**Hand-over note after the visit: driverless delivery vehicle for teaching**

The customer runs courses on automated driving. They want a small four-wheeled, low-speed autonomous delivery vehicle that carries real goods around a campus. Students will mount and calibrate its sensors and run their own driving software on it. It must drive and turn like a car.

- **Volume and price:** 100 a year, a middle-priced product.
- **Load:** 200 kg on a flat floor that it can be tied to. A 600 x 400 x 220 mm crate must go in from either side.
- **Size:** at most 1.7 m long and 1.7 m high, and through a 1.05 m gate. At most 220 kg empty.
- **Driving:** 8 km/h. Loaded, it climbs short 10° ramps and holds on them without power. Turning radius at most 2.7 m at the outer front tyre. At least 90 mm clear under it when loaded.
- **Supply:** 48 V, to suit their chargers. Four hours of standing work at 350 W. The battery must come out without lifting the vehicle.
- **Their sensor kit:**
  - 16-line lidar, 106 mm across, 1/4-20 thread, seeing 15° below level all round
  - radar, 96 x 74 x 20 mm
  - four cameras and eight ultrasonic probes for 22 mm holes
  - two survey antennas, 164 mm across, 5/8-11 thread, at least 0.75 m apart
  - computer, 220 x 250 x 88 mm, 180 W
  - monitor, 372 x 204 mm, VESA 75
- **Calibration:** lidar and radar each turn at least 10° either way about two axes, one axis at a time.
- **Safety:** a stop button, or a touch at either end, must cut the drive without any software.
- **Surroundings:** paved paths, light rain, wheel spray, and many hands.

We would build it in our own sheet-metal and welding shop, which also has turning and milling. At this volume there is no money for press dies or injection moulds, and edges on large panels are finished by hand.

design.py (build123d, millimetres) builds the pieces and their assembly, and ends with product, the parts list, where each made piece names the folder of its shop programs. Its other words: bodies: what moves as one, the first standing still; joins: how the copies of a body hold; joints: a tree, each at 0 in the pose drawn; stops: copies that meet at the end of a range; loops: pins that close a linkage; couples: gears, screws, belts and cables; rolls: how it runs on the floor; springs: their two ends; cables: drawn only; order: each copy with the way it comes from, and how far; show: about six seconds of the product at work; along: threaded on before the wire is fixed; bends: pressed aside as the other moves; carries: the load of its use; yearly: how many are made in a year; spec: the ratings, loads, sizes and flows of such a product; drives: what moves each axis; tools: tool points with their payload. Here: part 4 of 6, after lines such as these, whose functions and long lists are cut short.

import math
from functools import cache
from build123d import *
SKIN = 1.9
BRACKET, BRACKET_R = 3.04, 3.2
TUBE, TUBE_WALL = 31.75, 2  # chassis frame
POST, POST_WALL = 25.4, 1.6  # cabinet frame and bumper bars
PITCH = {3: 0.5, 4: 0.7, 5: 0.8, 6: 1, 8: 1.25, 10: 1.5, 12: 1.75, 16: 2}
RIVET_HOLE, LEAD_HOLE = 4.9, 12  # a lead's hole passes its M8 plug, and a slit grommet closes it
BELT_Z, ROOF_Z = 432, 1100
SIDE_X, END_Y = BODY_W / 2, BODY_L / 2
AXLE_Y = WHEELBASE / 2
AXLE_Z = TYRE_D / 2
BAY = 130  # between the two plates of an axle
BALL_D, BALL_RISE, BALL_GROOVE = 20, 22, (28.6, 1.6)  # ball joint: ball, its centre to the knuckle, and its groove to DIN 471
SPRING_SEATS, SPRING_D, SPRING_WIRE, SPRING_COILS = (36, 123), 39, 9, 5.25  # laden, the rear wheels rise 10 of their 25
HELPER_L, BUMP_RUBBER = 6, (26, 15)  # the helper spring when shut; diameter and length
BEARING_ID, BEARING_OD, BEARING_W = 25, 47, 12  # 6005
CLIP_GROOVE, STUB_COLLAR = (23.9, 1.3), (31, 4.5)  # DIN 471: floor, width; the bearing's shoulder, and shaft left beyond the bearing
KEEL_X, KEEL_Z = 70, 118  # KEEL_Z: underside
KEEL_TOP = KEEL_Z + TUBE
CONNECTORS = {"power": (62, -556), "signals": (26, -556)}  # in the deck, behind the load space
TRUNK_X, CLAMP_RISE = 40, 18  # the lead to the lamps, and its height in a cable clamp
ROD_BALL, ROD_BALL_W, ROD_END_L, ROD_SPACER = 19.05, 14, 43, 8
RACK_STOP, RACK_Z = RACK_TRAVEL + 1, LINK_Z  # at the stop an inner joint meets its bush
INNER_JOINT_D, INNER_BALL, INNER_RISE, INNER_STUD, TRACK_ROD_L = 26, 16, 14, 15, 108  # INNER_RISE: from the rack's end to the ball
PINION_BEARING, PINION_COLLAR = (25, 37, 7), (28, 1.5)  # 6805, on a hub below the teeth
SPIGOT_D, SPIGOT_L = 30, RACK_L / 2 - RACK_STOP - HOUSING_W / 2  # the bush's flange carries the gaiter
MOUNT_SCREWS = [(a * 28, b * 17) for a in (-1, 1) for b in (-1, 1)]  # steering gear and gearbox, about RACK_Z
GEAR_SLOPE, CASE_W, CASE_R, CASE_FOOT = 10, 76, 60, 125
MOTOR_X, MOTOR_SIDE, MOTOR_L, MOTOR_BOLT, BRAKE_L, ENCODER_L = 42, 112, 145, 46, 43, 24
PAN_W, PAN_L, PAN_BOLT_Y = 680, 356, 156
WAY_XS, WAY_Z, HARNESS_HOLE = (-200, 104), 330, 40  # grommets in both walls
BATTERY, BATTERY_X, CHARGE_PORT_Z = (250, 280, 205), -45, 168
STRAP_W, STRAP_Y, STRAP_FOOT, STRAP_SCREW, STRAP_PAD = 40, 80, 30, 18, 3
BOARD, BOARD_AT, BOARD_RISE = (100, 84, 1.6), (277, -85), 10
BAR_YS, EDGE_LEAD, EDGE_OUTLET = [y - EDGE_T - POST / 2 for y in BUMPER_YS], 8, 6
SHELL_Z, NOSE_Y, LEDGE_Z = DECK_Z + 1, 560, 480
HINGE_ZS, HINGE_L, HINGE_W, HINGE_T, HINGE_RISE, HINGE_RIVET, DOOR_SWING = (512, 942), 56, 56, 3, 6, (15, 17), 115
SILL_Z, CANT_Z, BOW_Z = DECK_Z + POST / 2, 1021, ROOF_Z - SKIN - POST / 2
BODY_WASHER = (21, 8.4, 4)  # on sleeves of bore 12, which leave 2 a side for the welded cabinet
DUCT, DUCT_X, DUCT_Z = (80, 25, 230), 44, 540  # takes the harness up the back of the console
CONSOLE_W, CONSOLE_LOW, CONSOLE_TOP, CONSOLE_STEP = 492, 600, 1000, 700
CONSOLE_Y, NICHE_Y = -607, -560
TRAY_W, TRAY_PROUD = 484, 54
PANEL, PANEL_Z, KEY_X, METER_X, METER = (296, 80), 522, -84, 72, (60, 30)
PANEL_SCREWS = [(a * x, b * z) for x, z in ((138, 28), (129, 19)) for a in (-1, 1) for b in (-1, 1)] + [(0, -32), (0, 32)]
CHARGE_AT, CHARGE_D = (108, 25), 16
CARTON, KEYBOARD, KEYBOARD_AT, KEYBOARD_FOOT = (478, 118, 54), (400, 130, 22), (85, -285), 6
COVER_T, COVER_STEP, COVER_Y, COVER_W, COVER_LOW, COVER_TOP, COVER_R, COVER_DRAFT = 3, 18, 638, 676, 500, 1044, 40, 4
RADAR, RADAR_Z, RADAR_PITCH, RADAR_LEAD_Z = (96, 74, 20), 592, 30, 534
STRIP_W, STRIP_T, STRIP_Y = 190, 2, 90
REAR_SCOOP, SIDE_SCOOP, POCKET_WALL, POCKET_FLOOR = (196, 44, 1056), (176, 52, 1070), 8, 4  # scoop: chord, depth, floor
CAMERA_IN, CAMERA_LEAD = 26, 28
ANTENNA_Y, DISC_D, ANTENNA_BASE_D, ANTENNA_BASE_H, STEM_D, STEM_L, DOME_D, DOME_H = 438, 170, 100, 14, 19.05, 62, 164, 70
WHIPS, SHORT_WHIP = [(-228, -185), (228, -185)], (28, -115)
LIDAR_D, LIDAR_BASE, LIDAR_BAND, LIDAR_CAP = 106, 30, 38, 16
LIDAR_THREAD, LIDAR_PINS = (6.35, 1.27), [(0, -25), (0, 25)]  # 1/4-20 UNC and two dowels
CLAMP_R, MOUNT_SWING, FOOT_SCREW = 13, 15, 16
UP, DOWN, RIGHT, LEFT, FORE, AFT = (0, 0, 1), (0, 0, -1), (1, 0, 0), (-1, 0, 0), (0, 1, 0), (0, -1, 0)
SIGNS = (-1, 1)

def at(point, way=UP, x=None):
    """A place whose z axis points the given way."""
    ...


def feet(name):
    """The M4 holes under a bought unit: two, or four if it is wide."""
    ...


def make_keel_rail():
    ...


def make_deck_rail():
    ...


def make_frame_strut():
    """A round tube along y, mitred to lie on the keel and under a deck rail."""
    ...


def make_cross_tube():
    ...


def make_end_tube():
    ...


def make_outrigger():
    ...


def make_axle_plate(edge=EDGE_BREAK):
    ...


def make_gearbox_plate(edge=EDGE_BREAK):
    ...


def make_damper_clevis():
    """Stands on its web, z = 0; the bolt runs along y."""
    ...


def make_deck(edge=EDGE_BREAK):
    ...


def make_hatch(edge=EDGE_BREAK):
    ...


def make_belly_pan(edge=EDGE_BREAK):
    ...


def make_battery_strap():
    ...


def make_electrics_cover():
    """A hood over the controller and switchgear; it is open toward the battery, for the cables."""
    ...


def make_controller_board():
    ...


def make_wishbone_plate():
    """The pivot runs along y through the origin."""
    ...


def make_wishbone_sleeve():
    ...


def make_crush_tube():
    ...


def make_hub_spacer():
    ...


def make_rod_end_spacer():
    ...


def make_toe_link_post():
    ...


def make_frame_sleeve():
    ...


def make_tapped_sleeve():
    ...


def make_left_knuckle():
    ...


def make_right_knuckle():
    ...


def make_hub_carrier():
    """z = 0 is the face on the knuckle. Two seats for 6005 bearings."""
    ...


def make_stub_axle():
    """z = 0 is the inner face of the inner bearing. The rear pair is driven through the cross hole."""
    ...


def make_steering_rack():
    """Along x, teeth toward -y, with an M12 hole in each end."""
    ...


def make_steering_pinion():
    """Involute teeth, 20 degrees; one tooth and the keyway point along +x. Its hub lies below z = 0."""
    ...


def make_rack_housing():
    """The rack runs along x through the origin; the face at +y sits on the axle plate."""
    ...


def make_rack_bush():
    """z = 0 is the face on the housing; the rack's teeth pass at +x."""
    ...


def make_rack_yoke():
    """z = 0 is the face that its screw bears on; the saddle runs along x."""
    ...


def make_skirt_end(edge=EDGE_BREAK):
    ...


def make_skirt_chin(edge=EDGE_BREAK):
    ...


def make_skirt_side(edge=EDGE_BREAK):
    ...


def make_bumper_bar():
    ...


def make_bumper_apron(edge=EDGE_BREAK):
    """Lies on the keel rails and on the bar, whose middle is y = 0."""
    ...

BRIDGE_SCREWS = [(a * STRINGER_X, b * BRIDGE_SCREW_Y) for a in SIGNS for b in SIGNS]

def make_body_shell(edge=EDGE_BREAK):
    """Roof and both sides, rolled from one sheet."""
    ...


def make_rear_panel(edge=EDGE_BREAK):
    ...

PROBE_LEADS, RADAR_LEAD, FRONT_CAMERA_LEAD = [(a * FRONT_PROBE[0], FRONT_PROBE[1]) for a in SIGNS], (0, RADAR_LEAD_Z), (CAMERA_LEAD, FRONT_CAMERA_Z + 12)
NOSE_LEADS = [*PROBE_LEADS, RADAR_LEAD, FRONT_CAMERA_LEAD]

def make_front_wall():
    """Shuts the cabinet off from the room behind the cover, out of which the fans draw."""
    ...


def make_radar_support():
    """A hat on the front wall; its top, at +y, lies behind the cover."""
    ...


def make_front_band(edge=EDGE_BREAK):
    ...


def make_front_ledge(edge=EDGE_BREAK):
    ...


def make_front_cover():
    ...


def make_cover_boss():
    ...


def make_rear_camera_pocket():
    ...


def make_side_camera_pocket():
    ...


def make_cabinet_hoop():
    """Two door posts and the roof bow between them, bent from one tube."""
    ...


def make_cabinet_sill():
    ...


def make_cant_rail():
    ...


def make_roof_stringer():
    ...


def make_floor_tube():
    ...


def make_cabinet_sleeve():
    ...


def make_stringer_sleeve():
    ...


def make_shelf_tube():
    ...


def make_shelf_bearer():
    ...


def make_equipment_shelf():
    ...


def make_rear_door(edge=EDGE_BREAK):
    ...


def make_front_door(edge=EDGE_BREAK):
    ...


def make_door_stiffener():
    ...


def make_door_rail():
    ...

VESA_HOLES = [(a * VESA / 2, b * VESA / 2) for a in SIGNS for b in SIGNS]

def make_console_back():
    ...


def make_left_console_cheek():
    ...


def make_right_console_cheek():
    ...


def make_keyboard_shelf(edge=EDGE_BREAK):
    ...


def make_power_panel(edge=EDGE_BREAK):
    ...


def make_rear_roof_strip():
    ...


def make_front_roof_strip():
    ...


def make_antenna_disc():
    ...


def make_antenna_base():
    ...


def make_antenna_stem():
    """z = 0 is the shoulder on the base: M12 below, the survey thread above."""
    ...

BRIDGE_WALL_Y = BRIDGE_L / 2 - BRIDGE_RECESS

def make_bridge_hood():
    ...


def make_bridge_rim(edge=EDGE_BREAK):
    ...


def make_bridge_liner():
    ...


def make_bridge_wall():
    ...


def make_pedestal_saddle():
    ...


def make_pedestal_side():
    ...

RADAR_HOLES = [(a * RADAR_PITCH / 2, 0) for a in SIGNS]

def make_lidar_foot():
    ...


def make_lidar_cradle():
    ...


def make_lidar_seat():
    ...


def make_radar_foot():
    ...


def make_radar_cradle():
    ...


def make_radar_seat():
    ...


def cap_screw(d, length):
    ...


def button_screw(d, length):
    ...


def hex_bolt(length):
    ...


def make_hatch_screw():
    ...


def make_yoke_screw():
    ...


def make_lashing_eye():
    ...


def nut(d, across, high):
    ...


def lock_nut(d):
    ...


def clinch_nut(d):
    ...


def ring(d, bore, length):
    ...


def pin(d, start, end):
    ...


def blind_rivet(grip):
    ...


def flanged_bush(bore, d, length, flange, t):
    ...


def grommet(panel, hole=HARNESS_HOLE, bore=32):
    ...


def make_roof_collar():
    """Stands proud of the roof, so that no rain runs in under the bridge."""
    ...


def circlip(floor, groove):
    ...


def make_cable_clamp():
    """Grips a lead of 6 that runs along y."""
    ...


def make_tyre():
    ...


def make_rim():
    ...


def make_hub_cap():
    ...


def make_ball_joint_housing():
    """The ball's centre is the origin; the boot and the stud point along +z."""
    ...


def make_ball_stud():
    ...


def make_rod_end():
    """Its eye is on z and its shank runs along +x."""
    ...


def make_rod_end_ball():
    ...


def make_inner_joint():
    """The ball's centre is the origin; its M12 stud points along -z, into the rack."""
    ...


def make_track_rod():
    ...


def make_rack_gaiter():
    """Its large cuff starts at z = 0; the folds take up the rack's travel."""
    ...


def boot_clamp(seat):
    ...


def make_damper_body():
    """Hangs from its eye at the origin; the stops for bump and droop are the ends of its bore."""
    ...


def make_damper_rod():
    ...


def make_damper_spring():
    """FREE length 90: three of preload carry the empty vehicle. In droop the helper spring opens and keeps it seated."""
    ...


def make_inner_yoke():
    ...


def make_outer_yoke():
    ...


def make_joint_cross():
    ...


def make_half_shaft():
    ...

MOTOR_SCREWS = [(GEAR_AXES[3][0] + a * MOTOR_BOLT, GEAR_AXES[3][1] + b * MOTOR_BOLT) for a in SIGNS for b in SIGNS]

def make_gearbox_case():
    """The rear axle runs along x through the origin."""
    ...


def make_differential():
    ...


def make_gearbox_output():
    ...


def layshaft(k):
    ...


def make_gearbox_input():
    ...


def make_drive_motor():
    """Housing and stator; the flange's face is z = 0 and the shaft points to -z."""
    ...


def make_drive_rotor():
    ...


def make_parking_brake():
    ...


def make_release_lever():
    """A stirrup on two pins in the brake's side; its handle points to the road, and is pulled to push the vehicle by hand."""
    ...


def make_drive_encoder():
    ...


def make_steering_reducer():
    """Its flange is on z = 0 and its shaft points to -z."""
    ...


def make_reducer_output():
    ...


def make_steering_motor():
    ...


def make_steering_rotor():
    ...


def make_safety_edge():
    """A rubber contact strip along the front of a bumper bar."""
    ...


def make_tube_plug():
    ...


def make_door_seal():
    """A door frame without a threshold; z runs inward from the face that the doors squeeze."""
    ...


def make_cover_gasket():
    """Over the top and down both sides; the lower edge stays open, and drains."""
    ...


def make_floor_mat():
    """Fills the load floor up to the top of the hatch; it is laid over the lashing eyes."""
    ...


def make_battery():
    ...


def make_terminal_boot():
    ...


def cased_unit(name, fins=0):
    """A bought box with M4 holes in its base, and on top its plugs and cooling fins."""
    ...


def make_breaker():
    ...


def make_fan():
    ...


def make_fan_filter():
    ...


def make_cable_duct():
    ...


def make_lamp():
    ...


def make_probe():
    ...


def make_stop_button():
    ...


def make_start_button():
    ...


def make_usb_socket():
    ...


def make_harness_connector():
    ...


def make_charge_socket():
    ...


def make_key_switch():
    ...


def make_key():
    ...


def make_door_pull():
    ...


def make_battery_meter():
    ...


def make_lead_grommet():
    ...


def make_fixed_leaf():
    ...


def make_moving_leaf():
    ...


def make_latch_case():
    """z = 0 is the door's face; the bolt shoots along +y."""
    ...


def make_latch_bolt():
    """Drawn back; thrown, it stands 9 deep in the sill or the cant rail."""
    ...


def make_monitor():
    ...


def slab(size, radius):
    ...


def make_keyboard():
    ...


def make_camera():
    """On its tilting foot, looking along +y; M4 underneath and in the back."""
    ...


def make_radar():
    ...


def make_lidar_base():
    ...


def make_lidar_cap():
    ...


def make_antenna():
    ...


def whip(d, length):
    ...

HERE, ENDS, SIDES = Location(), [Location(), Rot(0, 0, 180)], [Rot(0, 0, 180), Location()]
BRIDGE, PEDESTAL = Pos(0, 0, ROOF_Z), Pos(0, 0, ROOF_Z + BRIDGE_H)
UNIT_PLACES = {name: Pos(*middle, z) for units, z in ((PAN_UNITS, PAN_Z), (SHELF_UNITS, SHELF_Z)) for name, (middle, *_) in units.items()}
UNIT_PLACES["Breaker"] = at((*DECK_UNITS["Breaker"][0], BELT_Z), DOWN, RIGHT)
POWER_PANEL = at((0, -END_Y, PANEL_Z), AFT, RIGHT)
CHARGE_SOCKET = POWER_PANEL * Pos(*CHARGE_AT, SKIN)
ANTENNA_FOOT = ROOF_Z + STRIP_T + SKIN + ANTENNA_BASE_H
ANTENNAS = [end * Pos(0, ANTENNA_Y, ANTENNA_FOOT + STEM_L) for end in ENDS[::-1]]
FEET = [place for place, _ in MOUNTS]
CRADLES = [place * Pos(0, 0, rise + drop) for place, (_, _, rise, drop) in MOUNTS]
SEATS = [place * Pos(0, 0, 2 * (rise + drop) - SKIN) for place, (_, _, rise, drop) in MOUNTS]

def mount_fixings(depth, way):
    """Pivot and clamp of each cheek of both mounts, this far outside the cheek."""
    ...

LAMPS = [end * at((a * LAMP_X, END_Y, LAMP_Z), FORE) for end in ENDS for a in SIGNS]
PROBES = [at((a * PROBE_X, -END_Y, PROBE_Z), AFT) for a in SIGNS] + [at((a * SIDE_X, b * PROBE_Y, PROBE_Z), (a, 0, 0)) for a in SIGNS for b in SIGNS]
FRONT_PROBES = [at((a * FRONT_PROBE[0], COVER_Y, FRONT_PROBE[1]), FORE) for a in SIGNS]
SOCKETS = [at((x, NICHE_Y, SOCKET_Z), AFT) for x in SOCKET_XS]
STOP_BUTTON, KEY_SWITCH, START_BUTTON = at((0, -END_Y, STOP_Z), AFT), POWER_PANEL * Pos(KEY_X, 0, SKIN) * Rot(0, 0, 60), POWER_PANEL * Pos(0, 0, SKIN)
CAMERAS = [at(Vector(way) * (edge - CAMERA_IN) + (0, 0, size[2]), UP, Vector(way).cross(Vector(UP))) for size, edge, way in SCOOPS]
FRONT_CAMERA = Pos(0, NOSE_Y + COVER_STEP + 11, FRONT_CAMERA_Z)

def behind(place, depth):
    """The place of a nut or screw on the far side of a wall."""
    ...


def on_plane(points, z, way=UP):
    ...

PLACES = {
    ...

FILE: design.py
    "Emergency stop button": [STOP_BUTTON],
    "Power panel": [POWER_PANEL],
    "Panel screw, thread lock": [POWER_PANEL * Pos(x, y, SKIN) for x, y in PANEL_SCREWS],
    "Panel clinch nut": [behind(POWER_PANEL * Pos(x, y), SKIN) for x, y in PANEL_SCREWS],
    "Key switch": [KEY_SWITCH],
    "Key": [KEY_SWITCH * Pos(0, 0, 9)],
    "Start button": [START_BUTTON],
    "Battery meter": [POWER_PANEL * Pos(METER_X, 0, SKIN)],
    "Charge socket": [CHARGE_SOCKET],
    "Socket nut": [behind(CHARGE_SOCKET, SKIN)],
    "Panel nut": [behind(p, SKIN) for p in LAMPS + PROBES + SOCKETS + [STOP_BUTTON, KEY_SWITCH, START_BUTTON]] + on_plane(CONNECTORS.values(), BELT_Z, DOWN) + [behind(p, COVER_T) for p in FRONT_PROBES],
    "Keyboard carton": [Pos(0, CARTON[1] / 2 + 3 - END_Y - TRAY_PROUD, CONSOLE_LOW + BRACKET)],
    "Keyboard": [Pos(*KEYBOARD_AT, ROOF_Z + KEYBOARD_FOOT)],
    # computer and sensors
    "Computer": [UNIT_PLACES["Computer"]],
    "Navigation unit": [UNIT_PLACES["Navigation unit"]],
    "Router": [UNIT_PLACES["Router"]],
    "Ultrasonic controller": [UNIT_PLACES["Ultrasonic controller"]],
    "Lidar interface": [UNIT_PLACES["Lidar interface"]],
    "Fuse block": [UNIT_PLACES["Fuse block"]],
    "Radio receiver": [UNIT_PLACES["Radio receiver"]],
    "Wall grommet": [at((x, b * (PAN_L / 2 - SKIN), WAY_Z), (0, b, 0)) for b in SIGNS for x in WAY_XS],
    "Cable duct": [Pos(DUCT_X, NICHE_Y + SKIN + DUCT[1] / 2, DUCT_Z)],
    "Ultrasonic probe": PROBES + FRONT_PROBES,
    "Camera": CAMERAS + [FRONT_CAMERA],
    "Camera screw, locking patch": [behind(p, POCKET_FLOOR) for p in CAMERAS] + [FRONT_CAMERA * at((0, -11 - COVER_T, 12), AFT)],
    "Pocket grommet": [p * Pos(CAMERA_LEAD, 0, -POCKET_FLOOR) for p in CAMERAS],
    "Camera grommet": [at((FRONT_CAMERA_LEAD[0], NOSE_Y + COVER_STEP - COVER_T, FRONT_CAMERA_LEAD[1]), FORE)],
    "Radar grommet": [at((0, COVER_Y - COVER_T, RADAR_LEAD_Z), FORE)],
    "Nose grommet": [at((x, NOSE_Y - SKIN, z), FORE) for x, z in NOSE_LEADS],
    # roof and tower
    "Rear roof strip": [Pos(0, 0, ROOF_Z)],
    "Front roof strip": [Pos(0, 0, ROOF_Z)],
    "Antenna disc": [Pos(0, b * ANTENNA_Y, ROOF_Z + STRIP_T) for b in SIGNS],
    "Antenna base": [Pos(0, b * ANTENNA_Y, ROOF_Z + STRIP_T + SKIN) for b in SIGNS],
    "Antenna stem": [Pos(0, b * ANTENNA_Y, ANTENNA_FOOT) for b in SIGNS],
    "Stem nut": on_plane([(0, b * ANTENNA_Y) for b in SIGNS], ROOF_Z - SKIN, DOWN),
    "Satellite antenna": ANTENNAS,
    "Whip aerial": on_plane(WHIPS, ROOF_Z),
    "Short aerial": on_plane([SHORT_WHIP], ROOF_Z),
    "Aerial nut": on_plane([*WHIPS, SHORT_WHIP], ROOF_Z - SKIN, DOWN),
    "Roof collar": [Pos(0, 0, ROOF_Z - SKIN)],
    "Bridge hood": [BRIDGE],
    "Bridge wall": [BRIDGE * end for end in ENDS],
    "Bridge liner": [BRIDGE * end for end in ENDS],
    "Bridge rim": [BRIDGE * end for end in ENDS],
    "Pedestal saddle": [PEDESTAL],
    "Pedestal side": [PEDESTAL * end for end in ENDS],
    "Cable clamp": [at((TRUNK_X, b * AXLE_Y, BELT_Z - TUBE), DOWN, RIGHT) for b in (1, -1)] + [BRIDGE * Pos(0, 14 - BRIDGE_WALL_Y, SKIN)],
    "Bridge screw, thread lock": on_plane(BRIDGE_SCREWS, BOW_Z - POST / 2, DOWN),
    "Bridge nut": on_plane(BRIDGE_SCREWS, ROOF_Z + SKIN),
    "Lidar foot": [FEET[0]],
    "Lidar cradle": [CRADLES[0]],
    "Lidar seat": [SEATS[0]],
    "Radar foot": [FEET[1]],
    "Radar cradle": [CRADLES[1]],
    "Radar seat": [SEATS[1]],
    "Lidar foot screw, thread lock": [FEET[0] * Pos(a * FOOT_SCREW, 0, SKIN) for a in SIGNS],
    "Radar foot screw, locking patch": [FEET[1] * Pos(a * FOOT_SCREW, 0, SKIN) for a in SIGNS],
    "Cover spacer": [behind(FEET[1] * Pos(a * FOOT_SCREW, 0), 0) for a in SIGNS],
    "Pedestal nut": [behind(FEET[0] * Pos(a * FOOT_SCREW, 0), SKIN) for a in SIGNS],
    "Radar foot nut": [behind(FEET[1] * Pos(a * FOOT_SCREW, 0), COVER_T + BRACKET) for a in SIGNS],
    "Clamp screw, locking patch": mount_fixings(SKIN, 1),
    "Clamp nut": mount_fixings(-SKIN, -1),
    "Lidar base": [SEATS[0]],
    "Lidar window": [SEATS[0] * Pos(0, 0, LIDAR_BASE)],
    "Lidar cap": [SEATS[0] * Pos(0, 0, LIDAR_BASE + LIDAR_BAND)],
    "Lidar screw, thread lock": [behind(SEATS[0], SKIN)],
    "Lidar dowel": [SEATS[0] * at((x, y, 5.5), DOWN) for x, y in LIDAR_PINS],
    "Radar": [SEATS[1]],
    "Radar screw, locking patch": [behind(SEATS[1] * Pos(x, y), SKIN) for x, y in RADAR_HOLES],
}


def placed(piece, shape):
    return [place * shape for place in PLACES[piece]]


if __name__ == "__main__":
    assembly = Compound(
        children=[
            *placed("Keel rail", make_keel_rail()),  # Keel rail
            *placed("Axle plate", make_axle_plate()),  # Axle plate
            *placed("Gearbox plate", make_gearbox_plate()),  # Gearbox plate
            *placed("Deck rail", make_deck_rail()),  # Deck rail
            *placed("Frame strut", make_frame_strut()),  # Frame strut
            *placed("Cross tube", make_cross_tube()),  # Cross tube
            *placed("End tube", make_end_tube()),  # End tube
            *placed("Outrigger", make_outrigger()),  # Outrigger
            *placed("Frame sleeve", make_frame_sleeve()),  # Frame sleeve
            *placed("Tapped sleeve", make_tapped_sleeve()),  # Tapped sleeve
            *placed("Toe link post", make_toe_link_post()),  # Toe link post
            *placed("Damper clevis", make_damper_clevis()),  # Damper clevis
            *placed("Deck", make_deck()),  # Deck
            *placed("Hatch", make_hatch()),  # Hatch
            *placed("Lashing eye, thread lock", make_lashing_eye()),  # Lashing eye, thread lock
            *placed("Hatch screw, locking patch", make_hatch_screw()),  # Hatch screw, locking patch
            *placed("Hatch nut", clinch_nut(4)),  # Hatch nut
            *placed("Harness connector", make_harness_connector()),  # Harness connector
            *placed("Floor mat", make_floor_mat()),  # Floor mat
            *placed("Wishbone plate", make_wishbone_plate()),  # Wishbone plate
            *placed("Wishbone sleeve", make_wishbone_sleeve()),  # Wishbone sleeve
            *placed("Pivot bush", flanged_bush(16, 18, 17, 24, 1)),  # Pivot bush
            *placed("Crush tube", make_crush_tube()),  # Crush tube
            *placed("Pivot bolt", hex_bolt(160)),  # Pivot bolt
            *placed("Pivot nut", lock_nut(10)),  # Pivot nut

            *placed("Ball joint housing", make_ball_joint_housing()),  # Ball joint housing
            *placed("Ball stud", make_ball_stud()),  # Ball stud
            *placed("Ball joint circlip", circlip(*BALL_GROOVE)),  # Ball joint circlip
            *placed("Ball stud nut", lock_nut(12)),  # Ball stud nut
            *placed("Left knuckle", make_left_knuckle()),  # Left knuckle
            *placed("Right knuckle", make_right_knuckle()),  # Right knuckle
            *placed("Hub carrier", make_hub_carrier()),  # Hub carrier
            *placed("Carrier screw, thread lock", cap_screw(8, 18)),  # Carrier screw, thread lock
            *placed("Hub bearing outer ring", ring(BEARING_OD, 32.5, BEARING_W)),  # Hub bearing outer ring
            *placed("Hub bearing inner ring", ring(32, BEARING_ID, BEARING_W)),  # Hub bearing inner ring
            *placed("Stub axle", make_stub_axle()),  # Stub axle
            *placed("Hub spacer", make_hub_spacer()),  # Hub spacer
            *placed("Circlip", circlip(*CLIP_GROOVE)),  # Circlip
            *placed("Rim", make_rim()),  # Rim
            *placed("Tyre", make_tyre()),  # Tyre
            *placed("Wheel screw, thread lock", cap_screw(8, 25)),  # Wheel screw, thread lock
            *placed("Hub cap", make_hub_cap()),  # Hub cap
            *placed("Damper body", make_damper_body()),  # Damper body
            *placed("Damper rod", make_damper_rod()),  # Damper rod
            *placed("Damper spring", make_damper_spring()),  # Damper spring
            *placed("Helper spring", ring(SPRING_D + SPRING_WIRE, SPRING_D - SPRING_WIRE, HELPER_L)),  # Helper spring
            *placed("Bump rubber", ring(BUMP_RUBBER[0], 10, BUMP_RUBBER[1])),  # Bump rubber
            *placed("Damper bolt", cap_screw(8, 45)),  # Damper bolt
            *placed("Damper nut", lock_nut(8)),  # Damper nut
            *placed("Rod end", make_rod_end()),  # Rod end
            *placed("Rod end ball", make_rod_end_ball()),  # Rod end ball
            *placed("Track rod", make_track_rod()),  # Track rod
            *placed("Inner joint, thread lock", make_inner_joint()),  # Inner joint, thread lock
            *placed("Toe link", pin(10, -110, 0)),  # Toe link
            *placed("Jam nut", nut(10, 16, 5)),  # Jam nut
            *placed("Rod end spacer", make_rod_end_spacer()),  # Rod end spacer
            *placed("Steering arm bolt", hex_bolt(50)),  # Steering arm bolt
            *placed("Steering arm nut", lock_nut(10)),  # Steering arm nut
            *placed("Toe link bolt", button_screw(10, 90)),  # Toe link bolt
            *placed("Toe link nut", lock_nut(10)),  # Toe link nut
            *placed("Rack housing", make_rack_housing()),  # Rack housing
            *placed("Steering rack", make_steering_rack()),  # Steering rack
            *placed("Steering pinion", make_steering_pinion()),  # Steering pinion
            *placed("Rack bush", make_rack_bush()),  # Rack bush
            *placed("Bush screw, thread lock", cap_screw(5, 18)),  # Bush screw, thread lock
            *placed("Rack gaiter", make_rack_gaiter()),  # Rack gaiter
            *placed("Large gaiter clamp", boot_clamp(SPIGOT_D)),  # Large gaiter clamp
            *placed("Small gaiter clamp", boot_clamp(INNER_JOINT_D)),  # Small gaiter clamp
            *placed("Rack yoke", make_rack_yoke()),  # Rack yoke
            *placed("Yoke screw, thread lock", make_yoke_screw()),  # Yoke screw, thread lock
            *placed("Pinion bearing outer ring", ring(PINION_BEARING[1], 29.3, PINION_BEARING[2])),  # Pinion bearing outer ring
            *placed("Pinion bearing inner ring", ring(28.8, PINION_BEARING[0], PINION_BEARING[2])),  # Pinion bearing inner ring
            *placed("Steering reducer", make_steering_reducer()),  # Steering reducer
            *placed("Reducer output", make_reducer_output()),  # Reducer output
            *placed("Steering motor", make_steering_motor()),  # Steering motor
            *placed("Steering rotor", make_steering_rotor()),  # Steering rotor
            *placed("Reducer screw, thread lock", cap_screw(5, 18)),  # Reducer screw, thread lock
            *placed("Mounting screw, thread lock", cap_screw(6, 16)),  # Mounting screw, thread lock
            *placed("Gearbox case", make_gearbox_case()),  # Gearbox case
            *placed("Differential", make_differential()),  # Differential
            *placed("Gearbox output", make_gearbox_output()),  # Gearbox output
            *placed("Slow layshaft", layshaft(0)),  # Slow layshaft
            *placed("Fast layshaft", layshaft(1)),  # Fast layshaft
            *placed("Gearbox input", make_gearbox_input()),  # Gearbox input
            *placed("Drive motor", make_drive_motor()),  # Drive motor
            *placed("Drive rotor", make_drive_rotor()),  # Drive rotor
            *placed("Parking brake", make_parking_brake()),  # Parking brake
            *placed("Release lever", make_release_lever()),  # Release lever
            *placed("Brake disc", ring(80, 14, 7)),  # Brake disc
            *placed("Drive encoder", make_drive_encoder()),  # Drive encoder
            *placed("Encoder disc", ring(44, 14, 2)),  # Encoder disc
            *placed("Motor screw, thread lock", cap_screw(6, 22)),  # Motor screw, thread lock
            *placed("Gearbox bolt, thread lock", cap_screw(8, 45)),  # Gearbox bolt, thread lock
            *placed("Inner yoke", make_inner_yoke()),  # Inner yoke
            *placed("Joint cross", make_joint_cross()),  # Joint cross
            *placed("Half shaft", make_half_shaft()),  # Half shaft
            *placed("Outer yoke", make_outer_yoke()),  # Outer yoke
            *placed("Drive pin", ring(6, 3.6, 36)),  # Drive pin
            *placed("Belly pan", make_belly_pan()),  # Belly pan
            *placed("Keel bolt", button_screw(8, 45)),  # Keel bolt
            *placed("Keel nut", lock_nut(8)),  # Keel nut
            *placed("Battery", make_battery()),  # Battery
            *placed("Terminal boot", make_terminal_boot()),  # Terminal boot
            *placed("Battery strap", make_battery_strap()),  # Battery strap
            *placed("Strap pad", slab((BATTERY[0] - 30, STRAP_W, STRAP_PAD), 1)),  # Strap pad
            *placed("Strap screw, thread lock", cap_screw(6, 12)),  # Strap screw, thread lock
            *placed("Strap nut", clinch_nut(6)),  # Strap nut
            *placed("Drive controller", cased_unit("Drive controller", 10)),  # Drive controller
            *placed("Steering driver", cased_unit("Steering driver", 7)),  # Steering driver
            *placed("Converter 24 V", cased_unit("Converter 24 V", 7)),  # Converter 24 V
            *placed("Converter 12 V", cased_unit("Converter 12 V", 7)),  # Converter 12 V
            *placed("Chassis fuse block", cased_unit("Chassis fuse block")),  # Chassis fuse block
            *placed("Contactor", cased_unit("Contactor")),  # Contactor
            *placed("Precharge relay", cased_unit("Precharge relay")),  # Precharge relay
            *placed("Safety relay", cased_unit("Safety relay")),  # Safety relay
            *placed("Unit screw, locking patch", button_screw(4, 10)),  # Unit screw, locking patch
            *placed("Breaker", make_breaker()),  # Breaker
            *placed("Breaker screw, locking patch", button_screw(4, 10)),  # Breaker screw, locking patch
            *placed("Controller board", make_controller_board()),  # Controller board
            *placed("Board standoff", ring(4.2, 3, BOARD_RISE)),  # Board standoff
            *placed("Board screw, locking patch", cap_screw(3, 8)),  # Board screw, locking patch
            *placed("Electrics cover", make_electrics_cover()),  # Electrics cover
            *placed("Cover screw, thread lock", button_screw(5, 10)),  # Cover screw, thread lock
            *placed("Cover nut", clinch_nut(5)),  # Cover nut
            *placed("Skirt end", make_skirt_end()),  # Skirt end
            *placed("Skirt chin", make_skirt_chin()),  # Skirt chin
            *placed("Skirt side", make_skirt_side()),  # Skirt side
            *placed("Skirt screw, thread lock", button_screw(5, 10)),  # Skirt screw, thread lock
            *placed("Skirt nut", clinch_nut(5)),  # Skirt nut
            *placed("Lamp", make_lamp()),  # Lamp
            *placed("Bumper bar", make_bumper_bar()),  # Bumper bar
            *placed("Bumper apron", make_bumper_apron()),  # Bumper apron
            *placed("Safety edge", make_safety_edge()),  # Safety edge
            *placed("Bumper grommet", grommet(POST_WALL, EDGE_LEAD, 5)),  # Bumper grommet
            *placed("Tube plug", make_tube_plug()),  # Tube plug
            *placed("Cabinet sill", make_cabinet_sill()),  # Cabinet sill
            *placed("Floor tube", make_floor_tube()),  # Floor tube
            *placed("Cabinet hoop", make_cabinet_hoop()),  # Cabinet hoop
            *placed("Cant rail", make_cant_rail()),  # Cant rail
            *placed("Roof stringer", make_roof_stringer()),  # Roof stringer
            *placed("Cabinet sleeve", make_cabinet_sleeve()),  # Cabinet sleeve
            *placed("Stringer sleeve", make_stringer_sleeve()),  # Stringer sleeve
            *placed("Shelf tube", make_shelf_tube()),  # Shelf tube
            *placed("Shelf bearer", make_shelf_bearer()),  # Shelf bearer
            *placed("Equipment shelf", make_equipment_shelf()),  # Equipment shelf
            *placed("Body shell", make_body_shell()),  # Body shell
            *placed("Rear panel", make_rear_panel()),  # Rear panel
            *placed("Front wall", make_front_wall()),  # Front wall
            *placed("Front band", make_front_band()),  # Front band
            *placed("Console back", make_console_back()),  # Console back
            *placed("Radar support", make_radar_support()),  # Radar support
            *placed("Front ledge", make_front_ledge()),  # Front ledge
            *placed("Left console cheek", make_left_console_cheek()),  # Left console cheek
            *placed("Right console cheek", make_right_console_cheek()),  # Right console cheek
            *placed("Keyboard shelf", make_keyboard_shelf()),  # Keyboard shelf
            *placed("Rear camera pocket", make_rear_camera_pocket()),  # Rear camera pocket
            *placed("Side camera pocket", make_side_camera_pocket()),  # Side camera pocket
            *placed("Body washer", ring(*BODY_WASHER)),  # Body washer
            *placed("Body bolt, thread lock", cap_screw(8, 45)),  # Body bolt, thread lock
            *placed("Front cover", make_front_cover()),  # Front cover
            *placed("Cover boss", make_cover_boss()),  # Cover boss
            *placed("Front cover screw", button_screw(5, 14)),  # Front cover screw
            *placed("Cover gasket", make_cover_gasket()),  # Cover gasket
            *placed("Fan", make_fan()),  # Fan
            *placed("Fan filter", make_fan_filter()),  # Fan filter
            *placed("Fan screw, locking patch", cap_screw(4, 40)),  # Fan screw, locking patch
            *placed("Fan nut", clinch_nut(4)),  # Fan nut
            *placed("Rear door", make_rear_door()),  # Rear door
            *placed("Front door", make_front_door()),  # Front door
            *placed("Door stiffener", make_door_stiffener()),  # Door stiffener
            *placed("Door rail", make_door_rail()),  # Door rail
            *placed("Fixed leaf", make_fixed_leaf()),  # Fixed leaf
            *placed("Moving leaf", make_moving_leaf()),  # Moving leaf
            *placed("Post rivet", blind_rivet(HINGE_T + SKIN + POST_WALL)),  # Post rivet
            *placed("Door rivet", blind_rivet(HINGE_T + 2 * SKIN)),  # Door rivet
            *placed("Door pull", make_door_pull()),  # Door pull
            *placed("Latch case", make_latch_case()),  # Latch case
            *placed("Latch bolt", make_latch_bolt()),  # Latch bolt
            *placed("Latch stud", pin(4, 0, 10)),  # Latch stud
            *placed("Latch nut", lock_nut(4)),  # Latch nut
            *placed("Door seal", make_door_seal()),  # Door seal
            *placed("Monitor", make_monitor()),  # Monitor
            *placed("Monitor screw, locking patch", button_screw(4, 10)),  # Monitor screw, locking patch
            *placed("Lead grommet", make_lead_grommet()),  # Lead grommet
            *placed("USB socket", make_usb_socket()),  # USB socket
            *placed("Emergency stop button", make_stop_button()),  # Emergency stop button
            *placed("Power panel", make_power_panel()),  # Power panel
            *placed("Panel screw, thread lock", button_screw(4, 8)),  # Panel screw, thread lock
            *placed("Panel clinch nut", clinch_nut(4)),  # Panel clinch nut
            *placed("Key switch", make_key_switch()),  # Key switch
            *placed("Key", make_key()),  # Key
            *placed("Start button", make_start_button()),  # Start button
            *placed("Battery meter", make_battery_meter()),  # Battery meter
            *placed("Charge socket", make_charge_socket()),  # Charge socket
            *placed("Socket nut", nut(CHARGE_D, 19, 3)),  # Socket nut
            *placed("Panel nut", nut(22, 27, 4)),  # Panel nut
            *placed("Keyboard carton", slab(CARTON, 2)),  # Keyboard carton
            *placed("Keyboard", make_keyboard()),  # Keyboard
            *placed("Computer", cased_unit("Computer", 22)),  # Computer
            *placed("Navigation unit", cased_unit("Navigation unit")),  # Navigation unit
            *placed("Router", cased_unit("Router")),  # Router
            *placed("Ultrasonic controller", cased_unit("Ultrasonic controller")),  # Ultrasonic controller
            *placed("Lidar interface", cased_unit("Lidar interface")),  # Lidar interface
            *placed("Fuse block", cased_unit("Fuse block")),  # Fuse block
            *placed("Radio receiver", cased_unit("Radio receiver")),  # Radio receiver
            *placed("Wall grommet", grommet(SKIN)),  # Wall grommet
            *placed("Cable duct", make_cable_duct()),  # Cable duct
            *placed("Ultrasonic probe", make_probe()),  # Ultrasonic probe
            *placed("Camera", make_camera()),  # Camera
            *placed("Camera screw, locking patch", button_screw(4, 10)),  # Camera screw, locking patch
            *placed("Pocket grommet", grommet(POCKET_FLOOR, LEAD_HOLE, 3)),  # Pocket grommet
            *placed("Camera grommet", grommet(COVER_T, LEAD_HOLE, 3)),  # Camera grommet
            *placed("Radar grommet", grommet(COVER_T, LEAD_HOLE, 6.5)),  # Radar grommet
            *placed("Nose grommet", grommet(SKIN, LEAD_HOLE, 6.5)),  # Nose grommet
            *placed("Rear roof strip", make_rear_roof_strip()),  # Rear roof strip
            *placed("Front roof strip", make_front_roof_strip()),  # Front roof strip
            *placed("Antenna disc", make_antenna_disc()),  # Antenna disc
            *placed("Antenna base", make_antenna_base()),  # Antenna base
            *placed("Antenna stem", make_antenna_stem()),  # Antenna stem
            *placed("Stem nut", lock_nut(12)),  # Stem nut
            *placed("Satellite antenna", make_antenna()),  # Satellite antenna
            *placed("Whip aerial", whip(13, 220)),  # Whip aerial
            *placed("Short aerial", whip(9, 150)),  # Short aerial
            *placed("Aerial nut", lock_nut(8)),  # Aerial nut
            *placed("Roof collar", make_roof_collar()),  # Roof collar
            *placed("Bridge hood", make_bridge_hood()),  # Bridge hood
            *placed("Bridge wall", make_bridge_wall()),  # Bridge wall
            *placed("Bridge liner", make_bridge_liner()),  # Bridge liner
            *placed("Bridge rim", make_bridge_rim()),  # Bridge rim
            *placed("Pedestal saddle", make_pedestal_saddle()),  # Pedestal saddle
            *placed("Pedestal side", make_pedestal_side()),  # Pedestal side
            *placed("Cable clamp", make_cable_clamp()),  # Cable clamp
            *placed("Bridge screw, thread lock", cap_screw(6, 35)),  # Bridge screw, thread lock
            *placed("Bridge nut", clinch_nut(6)),  # Bridge nut
            *placed("Lidar foot", make_lidar_foot()),  # Lidar foot
            *placed("Lidar cradle", make_lidar_cradle()),  # Lidar cradle
            *placed("Lidar seat", make_lidar_seat()),  # Lidar seat
            *placed("Radar foot", make_radar_foot()),  # Radar foot
            *placed("Radar cradle", make_radar_cradle()),  # Radar cradle
            *placed("Radar seat", make_radar_seat()),  # Radar seat
            *placed("Lidar foot screw, thread lock", button_screw(5, 8)),  # Lidar foot screw, thread lock
            *placed("Radar foot screw, locking patch", button_screw(5, 12)),  # Radar foot screw, locking patch
            *placed("Cover spacer", ring(8, 5.3, COVER_T)),  # Cover spacer
            *placed("Pedestal nut", clinch_nut(5)),  # Pedestal nut
            *placed("Radar foot nut", clinch_nut(5)),  # Radar foot nut
            *placed("Clamp screw, locking patch", cap_screw(4, 8)),  # Clamp screw, locking patch
            *placed("Clamp nut", clinch_nut(4)),  # Clamp nut
            *placed("Lidar base", make_lidar_base()),  # Lidar base
            *placed("Lidar window", pin(LIDAR_D - 1, 0, LIDAR_BAND)),  # Lidar window
            *placed("Lidar cap", make_lidar_cap()),  # Lidar cap
            *placed("Lidar screw, thread lock", cap_screw(LIDAR_THREAD[0], 9.5)),  # Lidar screw, thread lock
            *placed("Lidar dowel", pin(4, 0, 8)),  # Lidar dowel
            *placed("Radar", make_radar()),  # Radar
            *placed("Radar screw, locking patch", button_screw(4, 10)),  # Radar screw, locking patch
        ]
    )

S235, S355, DC01, AL_SHEET, AL_BAR, AL_TUBE, POM = "mild steel S235", "structural steel S355", "steel DC01", "aluminium 5052-H32", "aluminium 6061-T6", "aluminium 6063-T6", "acetal (POM)"
WHITE, GREY, BLACK, SILVER = "#e6e6e4 paint", "#7b7f82 paint", "#1b1c1b paint", "#c4c4c8 paint"
WHEEL = "cast aluminium wheel with pneumatic tyre 4.00-8, 400 x 100, 230 kg"
BALL_JOINT = "suspension ball joint, knurled for a bore of 30, M12 stud, booted"
DAMPER = "coil-over damper 165 mm, 25 mm stroke, 263 N/mm, with helper spring and bump rubber"
ROD_END = "rod end SI10T/K, M10 female, ISO 12240-4"
AXIAL_JOINT = "axial ball joint with track rod, M12 stud, M10 end, 108 long, 20 degrees, booted"
HALF_SHAFT = "double universal joint shaft 18 x 36, 165 between crosses, 160 N m"
GEARBOX_UNIT = "differential gearbox 28:1, three spur stages, 250 N m"
DRIVE_MOTOR = "brushless motor 48 V 800 W, 3000 rpm, 2.55 N m, with encoder 1024 lines and spring-applied brake 8 N m 24 V with latching hand release"
SERVO = "servo motor 48 V 100 W, 3000 rpm, 0.32 N m, absolute encoder, holding brake 0.32 N m, with planetary reducer 50:1"
HINGE = "surface friction hinge 56 x 56, zinc, at least 2 N m, with stop at 115 degrees"
FLUSH_BOLT = "flush slide bolt 86 x 24 with ball detent"
KEY_UNIT = "key switch 22 mm, off, on and drive, two poles, 60 V 5 A"
LIDAR = "lidar, 16 lines, 360 degrees, 12 V 12 W"


def made(folder, material, finish, **more):
    return {"folder": folder, "material": material, "finish": finish, **more}


def bought(name, material, finish, grams, threads=None, **more):
    return {"bought": name, "material": material, "finish": finish, "grams": grams, **({"threads": threads} if threads else {}), **more}


def threaded(d, start, way, length, pitch=None, male=True):
    return {"male": male, "d": d, "pitch": pitch or PITCH[d], "from": list(start), "to": list(Vector(start) + Vector(way) * length)}


def tapped(d, start, way, length, pitch=None):
    return threaded(d, start, way, length, pitch, False)


def unit_threads(name):
    return [tapped(4, (x, y, 0), UP, 11) for x, y in feet(name)]


BARREL = [threaded(22, (0, 0, -1), DOWN, 15, 1.5)]
CASE_THREADS = (
    [tapped(6, (MOTOR_X, y, z), LEFT, 14) for y, z in MOTOR_SCREWS]
    + [tapped(8, (a * KEEL_X, CASE_FOOT, KEEL_TOP - AXLE_Z), UP, 18) for a in SIGNS]
    + [tapped(6, (x, -BAY / 2, RACK_Z - AXLE_Z + z), FORE, 13) for x, z in MOUNT_SCREWS]
)


def every(*pieces):
    """The names of all copies of these pieces."""
    return [f"{piece}-{k + 1}" for piece in pieces for k in range(len(PLACES[piece]))]


def share(k, of, *pieces):
    """The k-th of so many equal shares of each piece's copies: one corner's, one door's."""
    return [name for piece in pieces for name in every(piece)[k * len(PLACES[piece]) // of : (k + 1) * len(PLACES[piece]) // of]]


def place_of(copy):
    piece, _, number = copy.rpartition("-")
    return PLACES[piece][int(number) - 1]


def point_of(copy):
    return list(place_of(copy).position)


def axis_of(copy):
    return [round(v, 6) + 0 for v in Plane(place_of(copy)).z_dir]


def pairs(firsts, seconds, how):
    """Joins each of the first copies to its one of the second, which they share out evenly."""
    return [[a, seconds[k * len(seconds) // len(firsts)], how] for k, a in enumerate(firsts)]


def nearest(firsts, seconds, how):
    """Joins each of the first copies to the tube that it stands in."""

    def off(copy, tube):
        x, _, z = (place_of(tube).inverse() * place_of(copy)).position
        return math.hypot(x, z) + (place_of(tube).position - place_of(copy).position).length / 100

    return [[a, min(seconds, key=lambda b: off(a, b)), how] for a in firsts]


def crossed(firsts, seconds, how):
    return [[a, b, how] for a in firsts for b in seconds]


def first(*copies):
    return [{"put": list(copies)}]


def put(copies, way, travel):
    return [{"put": list(copies), "from": list(way), "travel": travel}]


def fit(copies, travel, sense=1):
    """Each copy comes in along its own z axis; those of one direction share a step."""
    ways = dict.fromkeys(tuple(axis_of(c)) for c in copies)
    return [step for way in ways for step in put([c for c in copies if tuple(axis_of(c)) == way], [sense * v for v in way], travel)]


def fit_along(copies, guide, travel, sense=1):
    """The copies come in together, along the z axis of the guide."""
    return put(copies, [sense * v for v in axis_of(guide)], travel)


def via(copies, *moves):
    """Several straight moves, from the place outward."""
    return [{"put": list(copies), "path": [list(move) for move in moves]}]


def reach(copies, clear, y, z):
    """Each copy is handed in from the side, no further from the middle than y and no higher than z, and goes on along its own axis."""
    steps = []
    for copy in copies:
        back = Vector(axis_of(copy)) * clear
        p = Vector(point_of(copy)) + back
        moves = [back, Vector(0, max(-y, min(y, p.Y)) - p.Y, 0), Vector(0, 0, min(z, p.Z) - p.Z), Vector(math.copysign(SIDE_X + 40, p.X) - p.X, 0, 0)]
        steps += via([copy], *[move for move in moves if move.length > 1])
    return steps


def group(name, steps):
    return [{"group": name, "steps": steps}]


PIECES = {
    # frame
    "Keel rail": made("keel_rail", S235, BLACK),
    "Axle plate": made("axle_plate", S235, BLACK),
    "Gearbox plate": made("gearbox_plate", S235, BLACK),
    "Deck rail": made("deck_rail", S235, BLACK),
    "Frame strut": made("frame_strut", S235, BLACK),
    "Cross tube": made("cross_tube", S235, BLACK),
    "End tube": made("end_tube", S235, BLACK),
    "Outrigger": made("outrigger", S235, BLACK),
    "Frame sleeve": made("frame_sleeve", S235, BLACK),
    "Tapped sleeve": made("tapped_sleeve", S235, BLACK),
    "Toe link post": made("toe_link_post", S235, BLACK),
    "Damper clevis": made("damper_clevis", S235, BLACK),
    "Deck": made("deck", AL_SHEET, "aluminium"),
    "Hatch": made("hatch", AL_SHEET, "aluminium"),
    "Lashing eye, thread lock": bought("eye bolt DIN 580 M8, 140 kg", "steel", "zinc steel", 55, [threaded(8, (0, 0, 0), DOWN, 13)]),
    "Hatch screw, locking patch": {"bought": "ISO10642 M4x10"},
    "Hatch nut": {"bought": "CLINCH M4"},
    "Harness connector": bought("sealed bulkhead connector 22 mm with its plug, keyed, 60 V: 7 poles of 15 A or 19 of 5 A", "PA6", "black plastic", 45, BARREL),
    "Floor mat": bought("self-adhesive rubber mat 3 mm, 719 x 1018, cut to shape", "rubber EPDM", "black rubber", 2000),
    # wishbones, knuckles and wheels, corner by corner
    "Wishbone plate": made("wishbone_plate", S235, BLACK),
    "Wishbone sleeve": made("wishbone_sleeve", S235, BLACK),
    "Pivot bush": bought("flanged plain bush 16 x 18 x 17, flange 24, plastic", "filled pa6 with solid lubricant", "dark grey plastic", 1.6),
    "Crush tube": made("crush_tube", "stainless steel 304", "stainless steel"),
    "Pivot bolt": {"bought": "ISO4017 M10x160"},
    "Pivot nut": {"bought": "ISO7040 M10"},
    "Ball joint housing": bought(BALL_JOINT, "steel", "blackened steel", 85),
    "Ball stud": bought(BALL_JOINT, "steel", "zinc steel", 65, [threaded(12, (0, 0, BALL_RISE + 5), UP, 18)]),
    "Ball joint circlip": bought("shaft circlip DIN 471 30 x 1.5, groove 28.6 x 1.6", "spring steel", "blackened spring steel", 3.3, flexible=True),
    "Ball stud nut": {"bought": "ISO7040 M12"},
    "Left knuckle": made("left_knuckle", S355, "zinc steel"),
    "Right knuckle": made("right_knuckle", S355, "zinc steel"),
    "Hub carrier": made("hub_carrier", AL_BAR, "aluminium"),
    "Carrier screw, thread lock": {"bought": "ISO4762 M8x18"},
    # each sealed ball bearing is drawn as two rings, without balls and seals
    "Hub bearing outer ring": {"bought": "BEARING 6005"},
    "Hub bearing inner ring": {"bought": "BEARING 6005"},
    # stub axles, wheels and dampers
    "Stub axle": made("stub_axle", "alloy steel 42CrMo4", "zinc steel"),
    "Hub spacer": made("hub_spacer", AL_BAR, "aluminium"),
    "Circlip": bought("shaft circlip DIN 471 25 x 1.2, groove 23.9 x 1.3", "spring steel", "blackened spring steel", 1.8, flexible=True),
    "Rim": bought(WHEEL, "aluminium A356", "aluminium", 1500),
    "Tyre": bought(WHEEL, "rubber", "black rubber", 2400),
    "Wheel screw, thread lock": {"bought": "ISO4762 M8x25"},
    "Hub cap": bought("snap-on hub cap 64 mm", "ABS", "chrome", 18),
    "Damper body": bought(DAMPER, "steel", "blackened steel", 260),
    "Damper rod": bought(DAMPER, "steel", "chrome", 140),
    "Damper spring": bought(DAMPER, "spring steel", "red paint", 300),
    "Helper spring": bought(DAMPER, "spring steel", "red paint", 45),
    "Bump rubber": bought(DAMPER, "rubber NR", "black rubber", 7),
    "Damper bolt": {"bought": "ISO4762 M8x45"},
    "Damper nut": {"bought": "ISO7040 M8"},
    # track rods, toe links and steering gear
    "Rod end": bought(ROD_END, "zinc steel", "zinc steel", 55, [tapped(10, (ROD_END_L, 0, 0), LEFT, 20)]),
    "Rod end ball": bought(ROD_END, "bearing steel", "chrome", 17),
    "Track rod": bought(AXIAL_JOINT, "steel", "zinc steel", 78, [threaded(10, (0, 0, TRACK_ROD_L), DOWN, 34)]),
    "Inner joint, thread lock": bought(AXIAL_JOINT, "steel", "zinc steel", 75, [threaded(12, (0, 0, -INNER_RISE), DOWN, INNER_STUD)]),
    "Toe link": {"bought": "ROD M10x110"},
    "Jam nut": {"bought": "ISO4035 M10"},
    "Rod end spacer": made("rod_end_spacer", "stainless steel 303", "stainless steel"),
    "Steering arm bolt": {"bought": "ISO4017 M10x50"},
    "Steering arm nut": {"bought": "ISO7040 M10"},
    "Toe link bolt": {"bought": "ISO7380 M10x90"},
    "Toe link nut": {"bought": "ISO7040 M10"},
    "Rack housing": made("rack_housing", AL_BAR, "aluminium"),
    "Steering rack": made("steering_rack", "steel C45", "blackened steel"),
    "Steering pinion": made("steering_pinion", "steel C45", "blackened steel"),
    "Rack bush": made("rack_bush", POM, "black plastic"),
    "Bush screw, thread lock": {"bought": "ISO4762 M5x18"},
    "Rack gaiter": bought("steering rack gaiter, cuffs 30 and 26, 26 to 92 long", "rubber CR", "black rubber", 15),
    "Large gaiter clamp": bought("stepless boot clamp 31, band 7 x 0.6", "stainless steel 304", "stainless steel", 4),
    "Small gaiter clamp": bought("stepless boot clamp 27, band 7 x 0.6", "stainless steel 304", "stainless steel", 3),
    "Rack yoke": made("rack_yoke", POM, "black plastic"),
    "Yoke screw, thread lock": {"bought": "ISO4026 M16x16"},
    "Pinion bearing outer ring": {"bought": "BEARING 6805"},
    "Pinion bearing inner ring": {"bought": "BEARING 6805"},
    "Steering reducer": bought(SERVO, "steel", "aluminium", 800),
    "Reducer output": bought(SERVO, "steel", "steel", 300),
    "Steering motor": bought(SERVO, "aluminium", "black paint", 630),
    "Steering rotor": bought(SERVO, "steel", "steel", 140),
    "Reducer screw, thread lock": {"bought": "ISO4762 M5x18"},
    "Mounting screw, thread lock": {"bought": "ISO4762 M6x16"},
    # drive
    "Gearbox case": bought(GEARBOX_UNIT, "aluminium A380", "black paint", 2900, CASE_THREADS),
    "Differential": bought(GEARBOX_UNIT, "steel", "steel", 1720),
    "Gearbox output": bought(GEARBOX_UNIT, "steel", "steel", 300),
    "Slow layshaft": bought(GEARBOX_UNIT, "steel", "steel", 560),
    "Fast layshaft": bought(GEARBOX_UNIT, "steel", "steel", 285),
    "Gearbox input": bought(GEARBOX_UNIT, "steel", "steel", 100),
    "Drive motor": bought(DRIVE_MOTOR, "aluminium", "aluminium", 4200),
    "Drive rotor": bought(DRIVE_MOTOR, "steel", "steel", 1900),
    "Parking brake": bought(DRIVE_MOTOR, "steel", "black paint", 1350),
    "Release lever": bought(DRIVE_MOTOR, "steel", "red paint", 90),
    "Brake disc": bought(DRIVE_MOTOR, "steel", "blackened steel", 145),
    "Drive encoder": bought(DRIVE_MOTOR, "aluminium", "black paint", 110),
    "Encoder disc": bought(DRIVE_MOTOR, "steel", "steel", 10),
    "Motor screw, thread lock": {"bought": "ISO4762 M6x22"},
    "Gearbox bolt, thread lock": {"bought": "ISO4762 M8x45"},
    "Inner yoke": bought(HALF_SHAFT, "steel", "blackened steel", 180),
    "Joint cross": bought(HALF_SHAFT, "steel", "steel", 45),
    "Half shaft": bought(HALF_SHAFT, "steel", "blackened steel", 600),
    "Outer yoke": bought(HALF_SHAFT, "steel", "blackened steel", 180),
    "Drive pin": bought("slotted spring pin ISO 8752 6 x 36, heavy duty, 26.04 kN", "spring steel", "oiled spring steel", 4.8),
    # belly pan and chassis electrics
    "Belly pan": made("belly_pan", DC01, BLACK),
    "Keel bolt": {"bought": "ISO7380 M8x45"},
    "Keel nut": {"bought": "ISO7040 M8"},
    "Battery": bought("lithium iron phosphate battery 48 V 40 Ah, 1920 Wh, with BMS protection, fuse, thermistor, charge port and two webbing loops 60 high that fold flat", "steel", "#1d4d44 paint", 19000),
    "Terminal boot": bought("insulating boot for a battery terminal of 20", "rubber EPDM", "black rubber", 5),
    "Battery strap": made("battery_strap", DC01, "zinc steel"),
    "Strap pad": bought("self-adhesive foam strip 40 x 3, 220 long", "foam", "black foam", 4),
    "Strap screw, thread lock": {"bought": "ISO4762 M6x12"},
    "Strap nut": {"bought": "CLINCH M6"},
    "Drive controller": bought("brushless motor controller 48 V, 25 A, 60 A peak, CAN, regenerative, with a torque-off input", "aluminium", "aluminium", 1100, unit_threads("Drive controller")),
    "Steering driver": bought("servo driver 48 V, 10 A peak, CAN, with brake output", "aluminium", "black paint", 380, unit_threads("Steering driver")),
    "Converter 24 V": bought("DC-DC converter 48 V to 24 V, 15 A, fused, remote on", "aluminium", "aluminium", 480, unit_threads("Converter 24 V")),
    "Converter 12 V": bought("DC-DC converter 48 V to 12 V, 15 A, fused, remote on", "aluminium", "aluminium", 480, unit_threads("Converter 12 V")),
    "Chassis fuse block": bought("fuse block 24 V, blade fuses of 10 A and 3 A, with minus bus and lid", "PA6", "black plastic", 70, unit_threads("Chassis fuse block")),
    "Contactor": bought("DC contactor 48 V 100 A, coil 24 V 0.25 A, with mirror contact", "PA6", "black plastic", 330, unit_threads("Contactor")),
    "Precharge relay": bought("precharge relay 60 V 5 A with resistor 33 ohm 50 W, coil 24 V 0.04 A", "aluminium", "aluminium", 110, unit_threads("Precharge relay")),
    "Safety relay": bought("safety relay 24 V, PL d, for a two-channel stop button and two 8.2 k edges, with feedback loop and two safe contacts of 4 A", "PA6", "#e3b908 plastic", 260, unit_threads("Safety relay")),
    "Unit screw, locking patch": {"bought": "ISO7380 M4x10"},
    "Breaker": bought("DC circuit breaker with flat sealed rocker, 80 V, two poles: 63 A and 16 A", "PA6", "grey plastic", 160, unit_threads("Breaker")),
    "Breaker screw, locking patch": {"bought": "ISO7380 M4x10"},
    "Controller board": made("controller_board", "FR4", "green plastic"),
    "Board standoff": {"bought": "STANDOFF M3x10"},
    "Board screw, locking patch": {"bought": "ISO4762 M3x8"},
    "Electrics cover": made("electrics_cover", DC01, GREY),
    "Cover screw, thread lock": {"bought": "ISO7380 M5x10"},
    "Cover nut": {"bought": "CLINCH M5"},
    # skirt and bumpers
    "Skirt end": made("skirt_end", AL_SHEET, GREY),
    "Skirt chin": made("skirt_chin", AL_SHEET, GREY),
    "Skirt side": made("skirt_side", AL_SHEET, GREY),
    "Skirt screw, thread lock": {"bought": "ISO7380 M5x10"},
    "Skirt nut": {"bought": "CLINCH M5"},
    "Lamp": bought("LED marker lamp 52 mm, green, 24 V 1 W", "PC", "#35f060 plastic", 30, BARREL),
    "Bumper bar": made("bumper_bar", S235, BLACK),
    "Bumper apron": made("bumper_apron", S235, BLACK),
    "Safety edge": bought("safety contact edge 25 x 20, 910 long, 8.2 k end resistor, 24 V", "rubber EPDM", "black rubber", 400),
    "Bumper grommet": bought("cable grommet, bore 5, groove 8 x 1.6", "rubber", "black rubber", 0.4),
    "Tube plug": bought("ribbed tube plug for 25.4 square tube", "LDPE", "black plastic", 4),
    # cabinet
    "Cabinet sill": made("cabinet_sill", AL_TUBE, WHITE),
    "Floor tube": made("floor_tube", AL_TUBE, WHITE),
    "Cabinet hoop": made("cabinet_hoop", "aluminium 6061-T4", WHITE),
    "Cant rail": made("cant_rail", AL_TUBE, WHITE),
    "Roof stringer": made("roof_stringer", AL_TUBE, WHITE),
    "Cabinet sleeve": made("cabinet_sleeve", AL_BAR, WHITE),
    "Stringer sleeve": made("stringer_sleeve", AL_BAR, WHITE),
    "Shelf tube": made("shelf_tube", AL_TUBE, WHITE),
    "Shelf bearer": made("shelf_bearer", AL_TUBE, WHITE),
    "Equipment shelf": made("equipment_shelf", AL_SHEET, WHITE),
    "Body shell": made("body_shell", AL_SHEET, WHITE),
    "Rear panel": made("rear_panel", AL_SHEET, WHITE),
    "Front wall": made("front_wall", AL_SHEET, WHITE),
    "Front band": made("front_band", AL_SHEET, WHITE),
    "Console back": made("console_back", AL_SHEET, WHITE),
    "Radar support": made("radar_support", AL_SHEET, WHITE),
    "Front ledge": made("front_ledge", AL_SHEET, BLACK),
    "Left console cheek": made("left_console_cheek", AL_SHEET, WHITE),
    "Right console cheek": made("right_console_cheek", AL_SHEET, WHITE),
    "Keyboard shelf": made("keyboard_shelf", AL_SHEET, WHITE),
    "Rear camera pocket": made("rear_camera_pocket", "PA12", WHITE),
    "Side camera pocket": made("side_camera_pocket", "PA12", WHITE),
    "Body washer": bought("thick washer DIN 7349 M8, 21 x 4", "steel", "zinc steel", 9),
    "Body bolt, thread lock": {"bought": "ISO4762 M8x45"},
    "Front cover": made("front_cover", "ABS", "#1c1c1e plastic"),
    "Cover boss": made("cover_boss", "ABS", "black plastic"),
    "Front cover screw": {"bought": "ISO7380 M5x14"},
    "Cover gasket": bought("self-adhesive EPDM foam strip 8 x 2, 1950 long", "foam", "black foam", 6),
    "Fan": bought("axial fan 120 x 120 x 25, 12 V 3.6 W, 135 m3/h", "PBT-GF30", "black plastic", 170),
    "Fan filter": bought("fan filter 120 with finger guard and washable mat", "ABS", "black plastic", 55),
    "Fan screw, locking patch": {"bought": "ISO4762 M4x40"},
    "Fan nut": {"bought": "CLINCH M4"},
    # doors
    "Rear door": made("rear_door", AL_SHEET, WHITE),
    "Front door": made("front_door", AL_SHEET, WHITE),
    "Door stiffener": made("door_stiffener", AL_SHEET, WHITE),
    "Door rail": made("door_rail", AL_SHEET, WHITE),
    "Fixed leaf": bought(HINGE, "zinc", "#a8a8a8 paint", 45),
    "Moving leaf": bought(HINGE, "zinc", "#a8a8a8 paint", 40),
    "Post rivet": bought("blind rivet 4.8 x 12, dome, zinc plated steel, set on 6.5", "zinc steel", "zinc steel", 2.6, set=True),
    "Door rivet": bought("blind rivet 4.8 x 12, dome, zinc plated steel, set on 6.8", "zinc steel", "zinc steel", 2.6, set=True),
    "Door pull": bought("snap-in flush pull 140 x 34", "PA6", "#77797b plastic", 16),
    "Latch case": bought(FLUSH_BOLT, "zinc", "#8e9092 paint", 90),
    "Latch bolt": bought(FLUSH_BOLT, "stainless steel 304", "#8e9092 paint", 28),
    "Latch stud": {"bought": "STUD M4x10"},
    "Latch nut": {"bought": "ISO10511 M4"},
    "Door seal": bought("self-adhesive hollow door seal 8.5 x 8, 2010 long", "rubber EPDM", "black rubber", 85),
    # console
    "Monitor": bought("monitor 16 inch, 12 V 12 W, HDMI, VESA 75", "ABS", "black plastic", 1270, [tapped(4, (x, y, 0), UP, 10) for x, y in VESA_HOLES]),
    "Monitor screw, locking patch": {"bought": "ISO7380 M4x10"},
    "Lead grommet": bought("oblong rubber grommet 56 x 14, 2 mm panel", "rubber", "black rubber", 4),
    "USB socket": bought("panel USB socket 22 mm with cap, 5 V", "PA6", "black plastic", 18, BARREL),
    "Emergency stop button": bought("emergency stop button 22 mm, 36 mm head, twist release, 2 NC, 24 V 3 A", "PA6", "#8c1118 plastic", 55, BARREL),
    "Power panel": made("power_panel", AL_SHEET, "#d4d6d4 paint"),
    "Panel screw, thread lock": {"bought": "ISO7380 M4x8"},
    "Panel clinch nut": {"bought": "CLINCH M4"},
    "Key switch": bought(KEY_UNIT, "zinc", "chrome", 55, BARREL),
    "Key": bought(KEY_UNIT, "PA6", "black plastic", 8),
    "Start button": bought("lit push button 22 mm, 1 NO, 24 V LED", "PC", "#f0785a plastic", 30, BARREL),
    "Battery meter": bought("snap-in battery meter 48 V, 62 x 32", "ABS", "black plastic", 25),
    "Charge socket": bought("panel socket 16 mm with cap, three poles, 60 V 10 A", "zinc", "chrome", 20, [threaded(CHARGE_D, (0, 0, -1), DOWN, 11, 1)]),
    "Socket nut": bought("hex lock nut M16x1, 19 across flats, 3 high", "brass", "chrome", 3, [tapped(CHARGE_D, (0, 0, 0), UP, 3, 1)]),
    "Panel nut": bought("hex lock nut M22x1.5, 27 across flats, 4 high", "PA6", "black plastic", 2, [tapped(22, (0, 0, 0), UP, 4, 1.5)]),
    "Keyboard carton": bought("carton of the keyboard and mouse set", "card", "#0f6b7e paint", 250, prop=True),
    "Keyboard": bought("wireless keyboard", "ABS", "white plastic", 480, prop=True),
    # computer and sensors
    "Computer": bought("fanless vehicle computer with graphics processor, 24 V 180 W, CAN, Ethernet, USB", "aluminium", "#3a3d42 paint", 4600, unit_threads("Computer")),
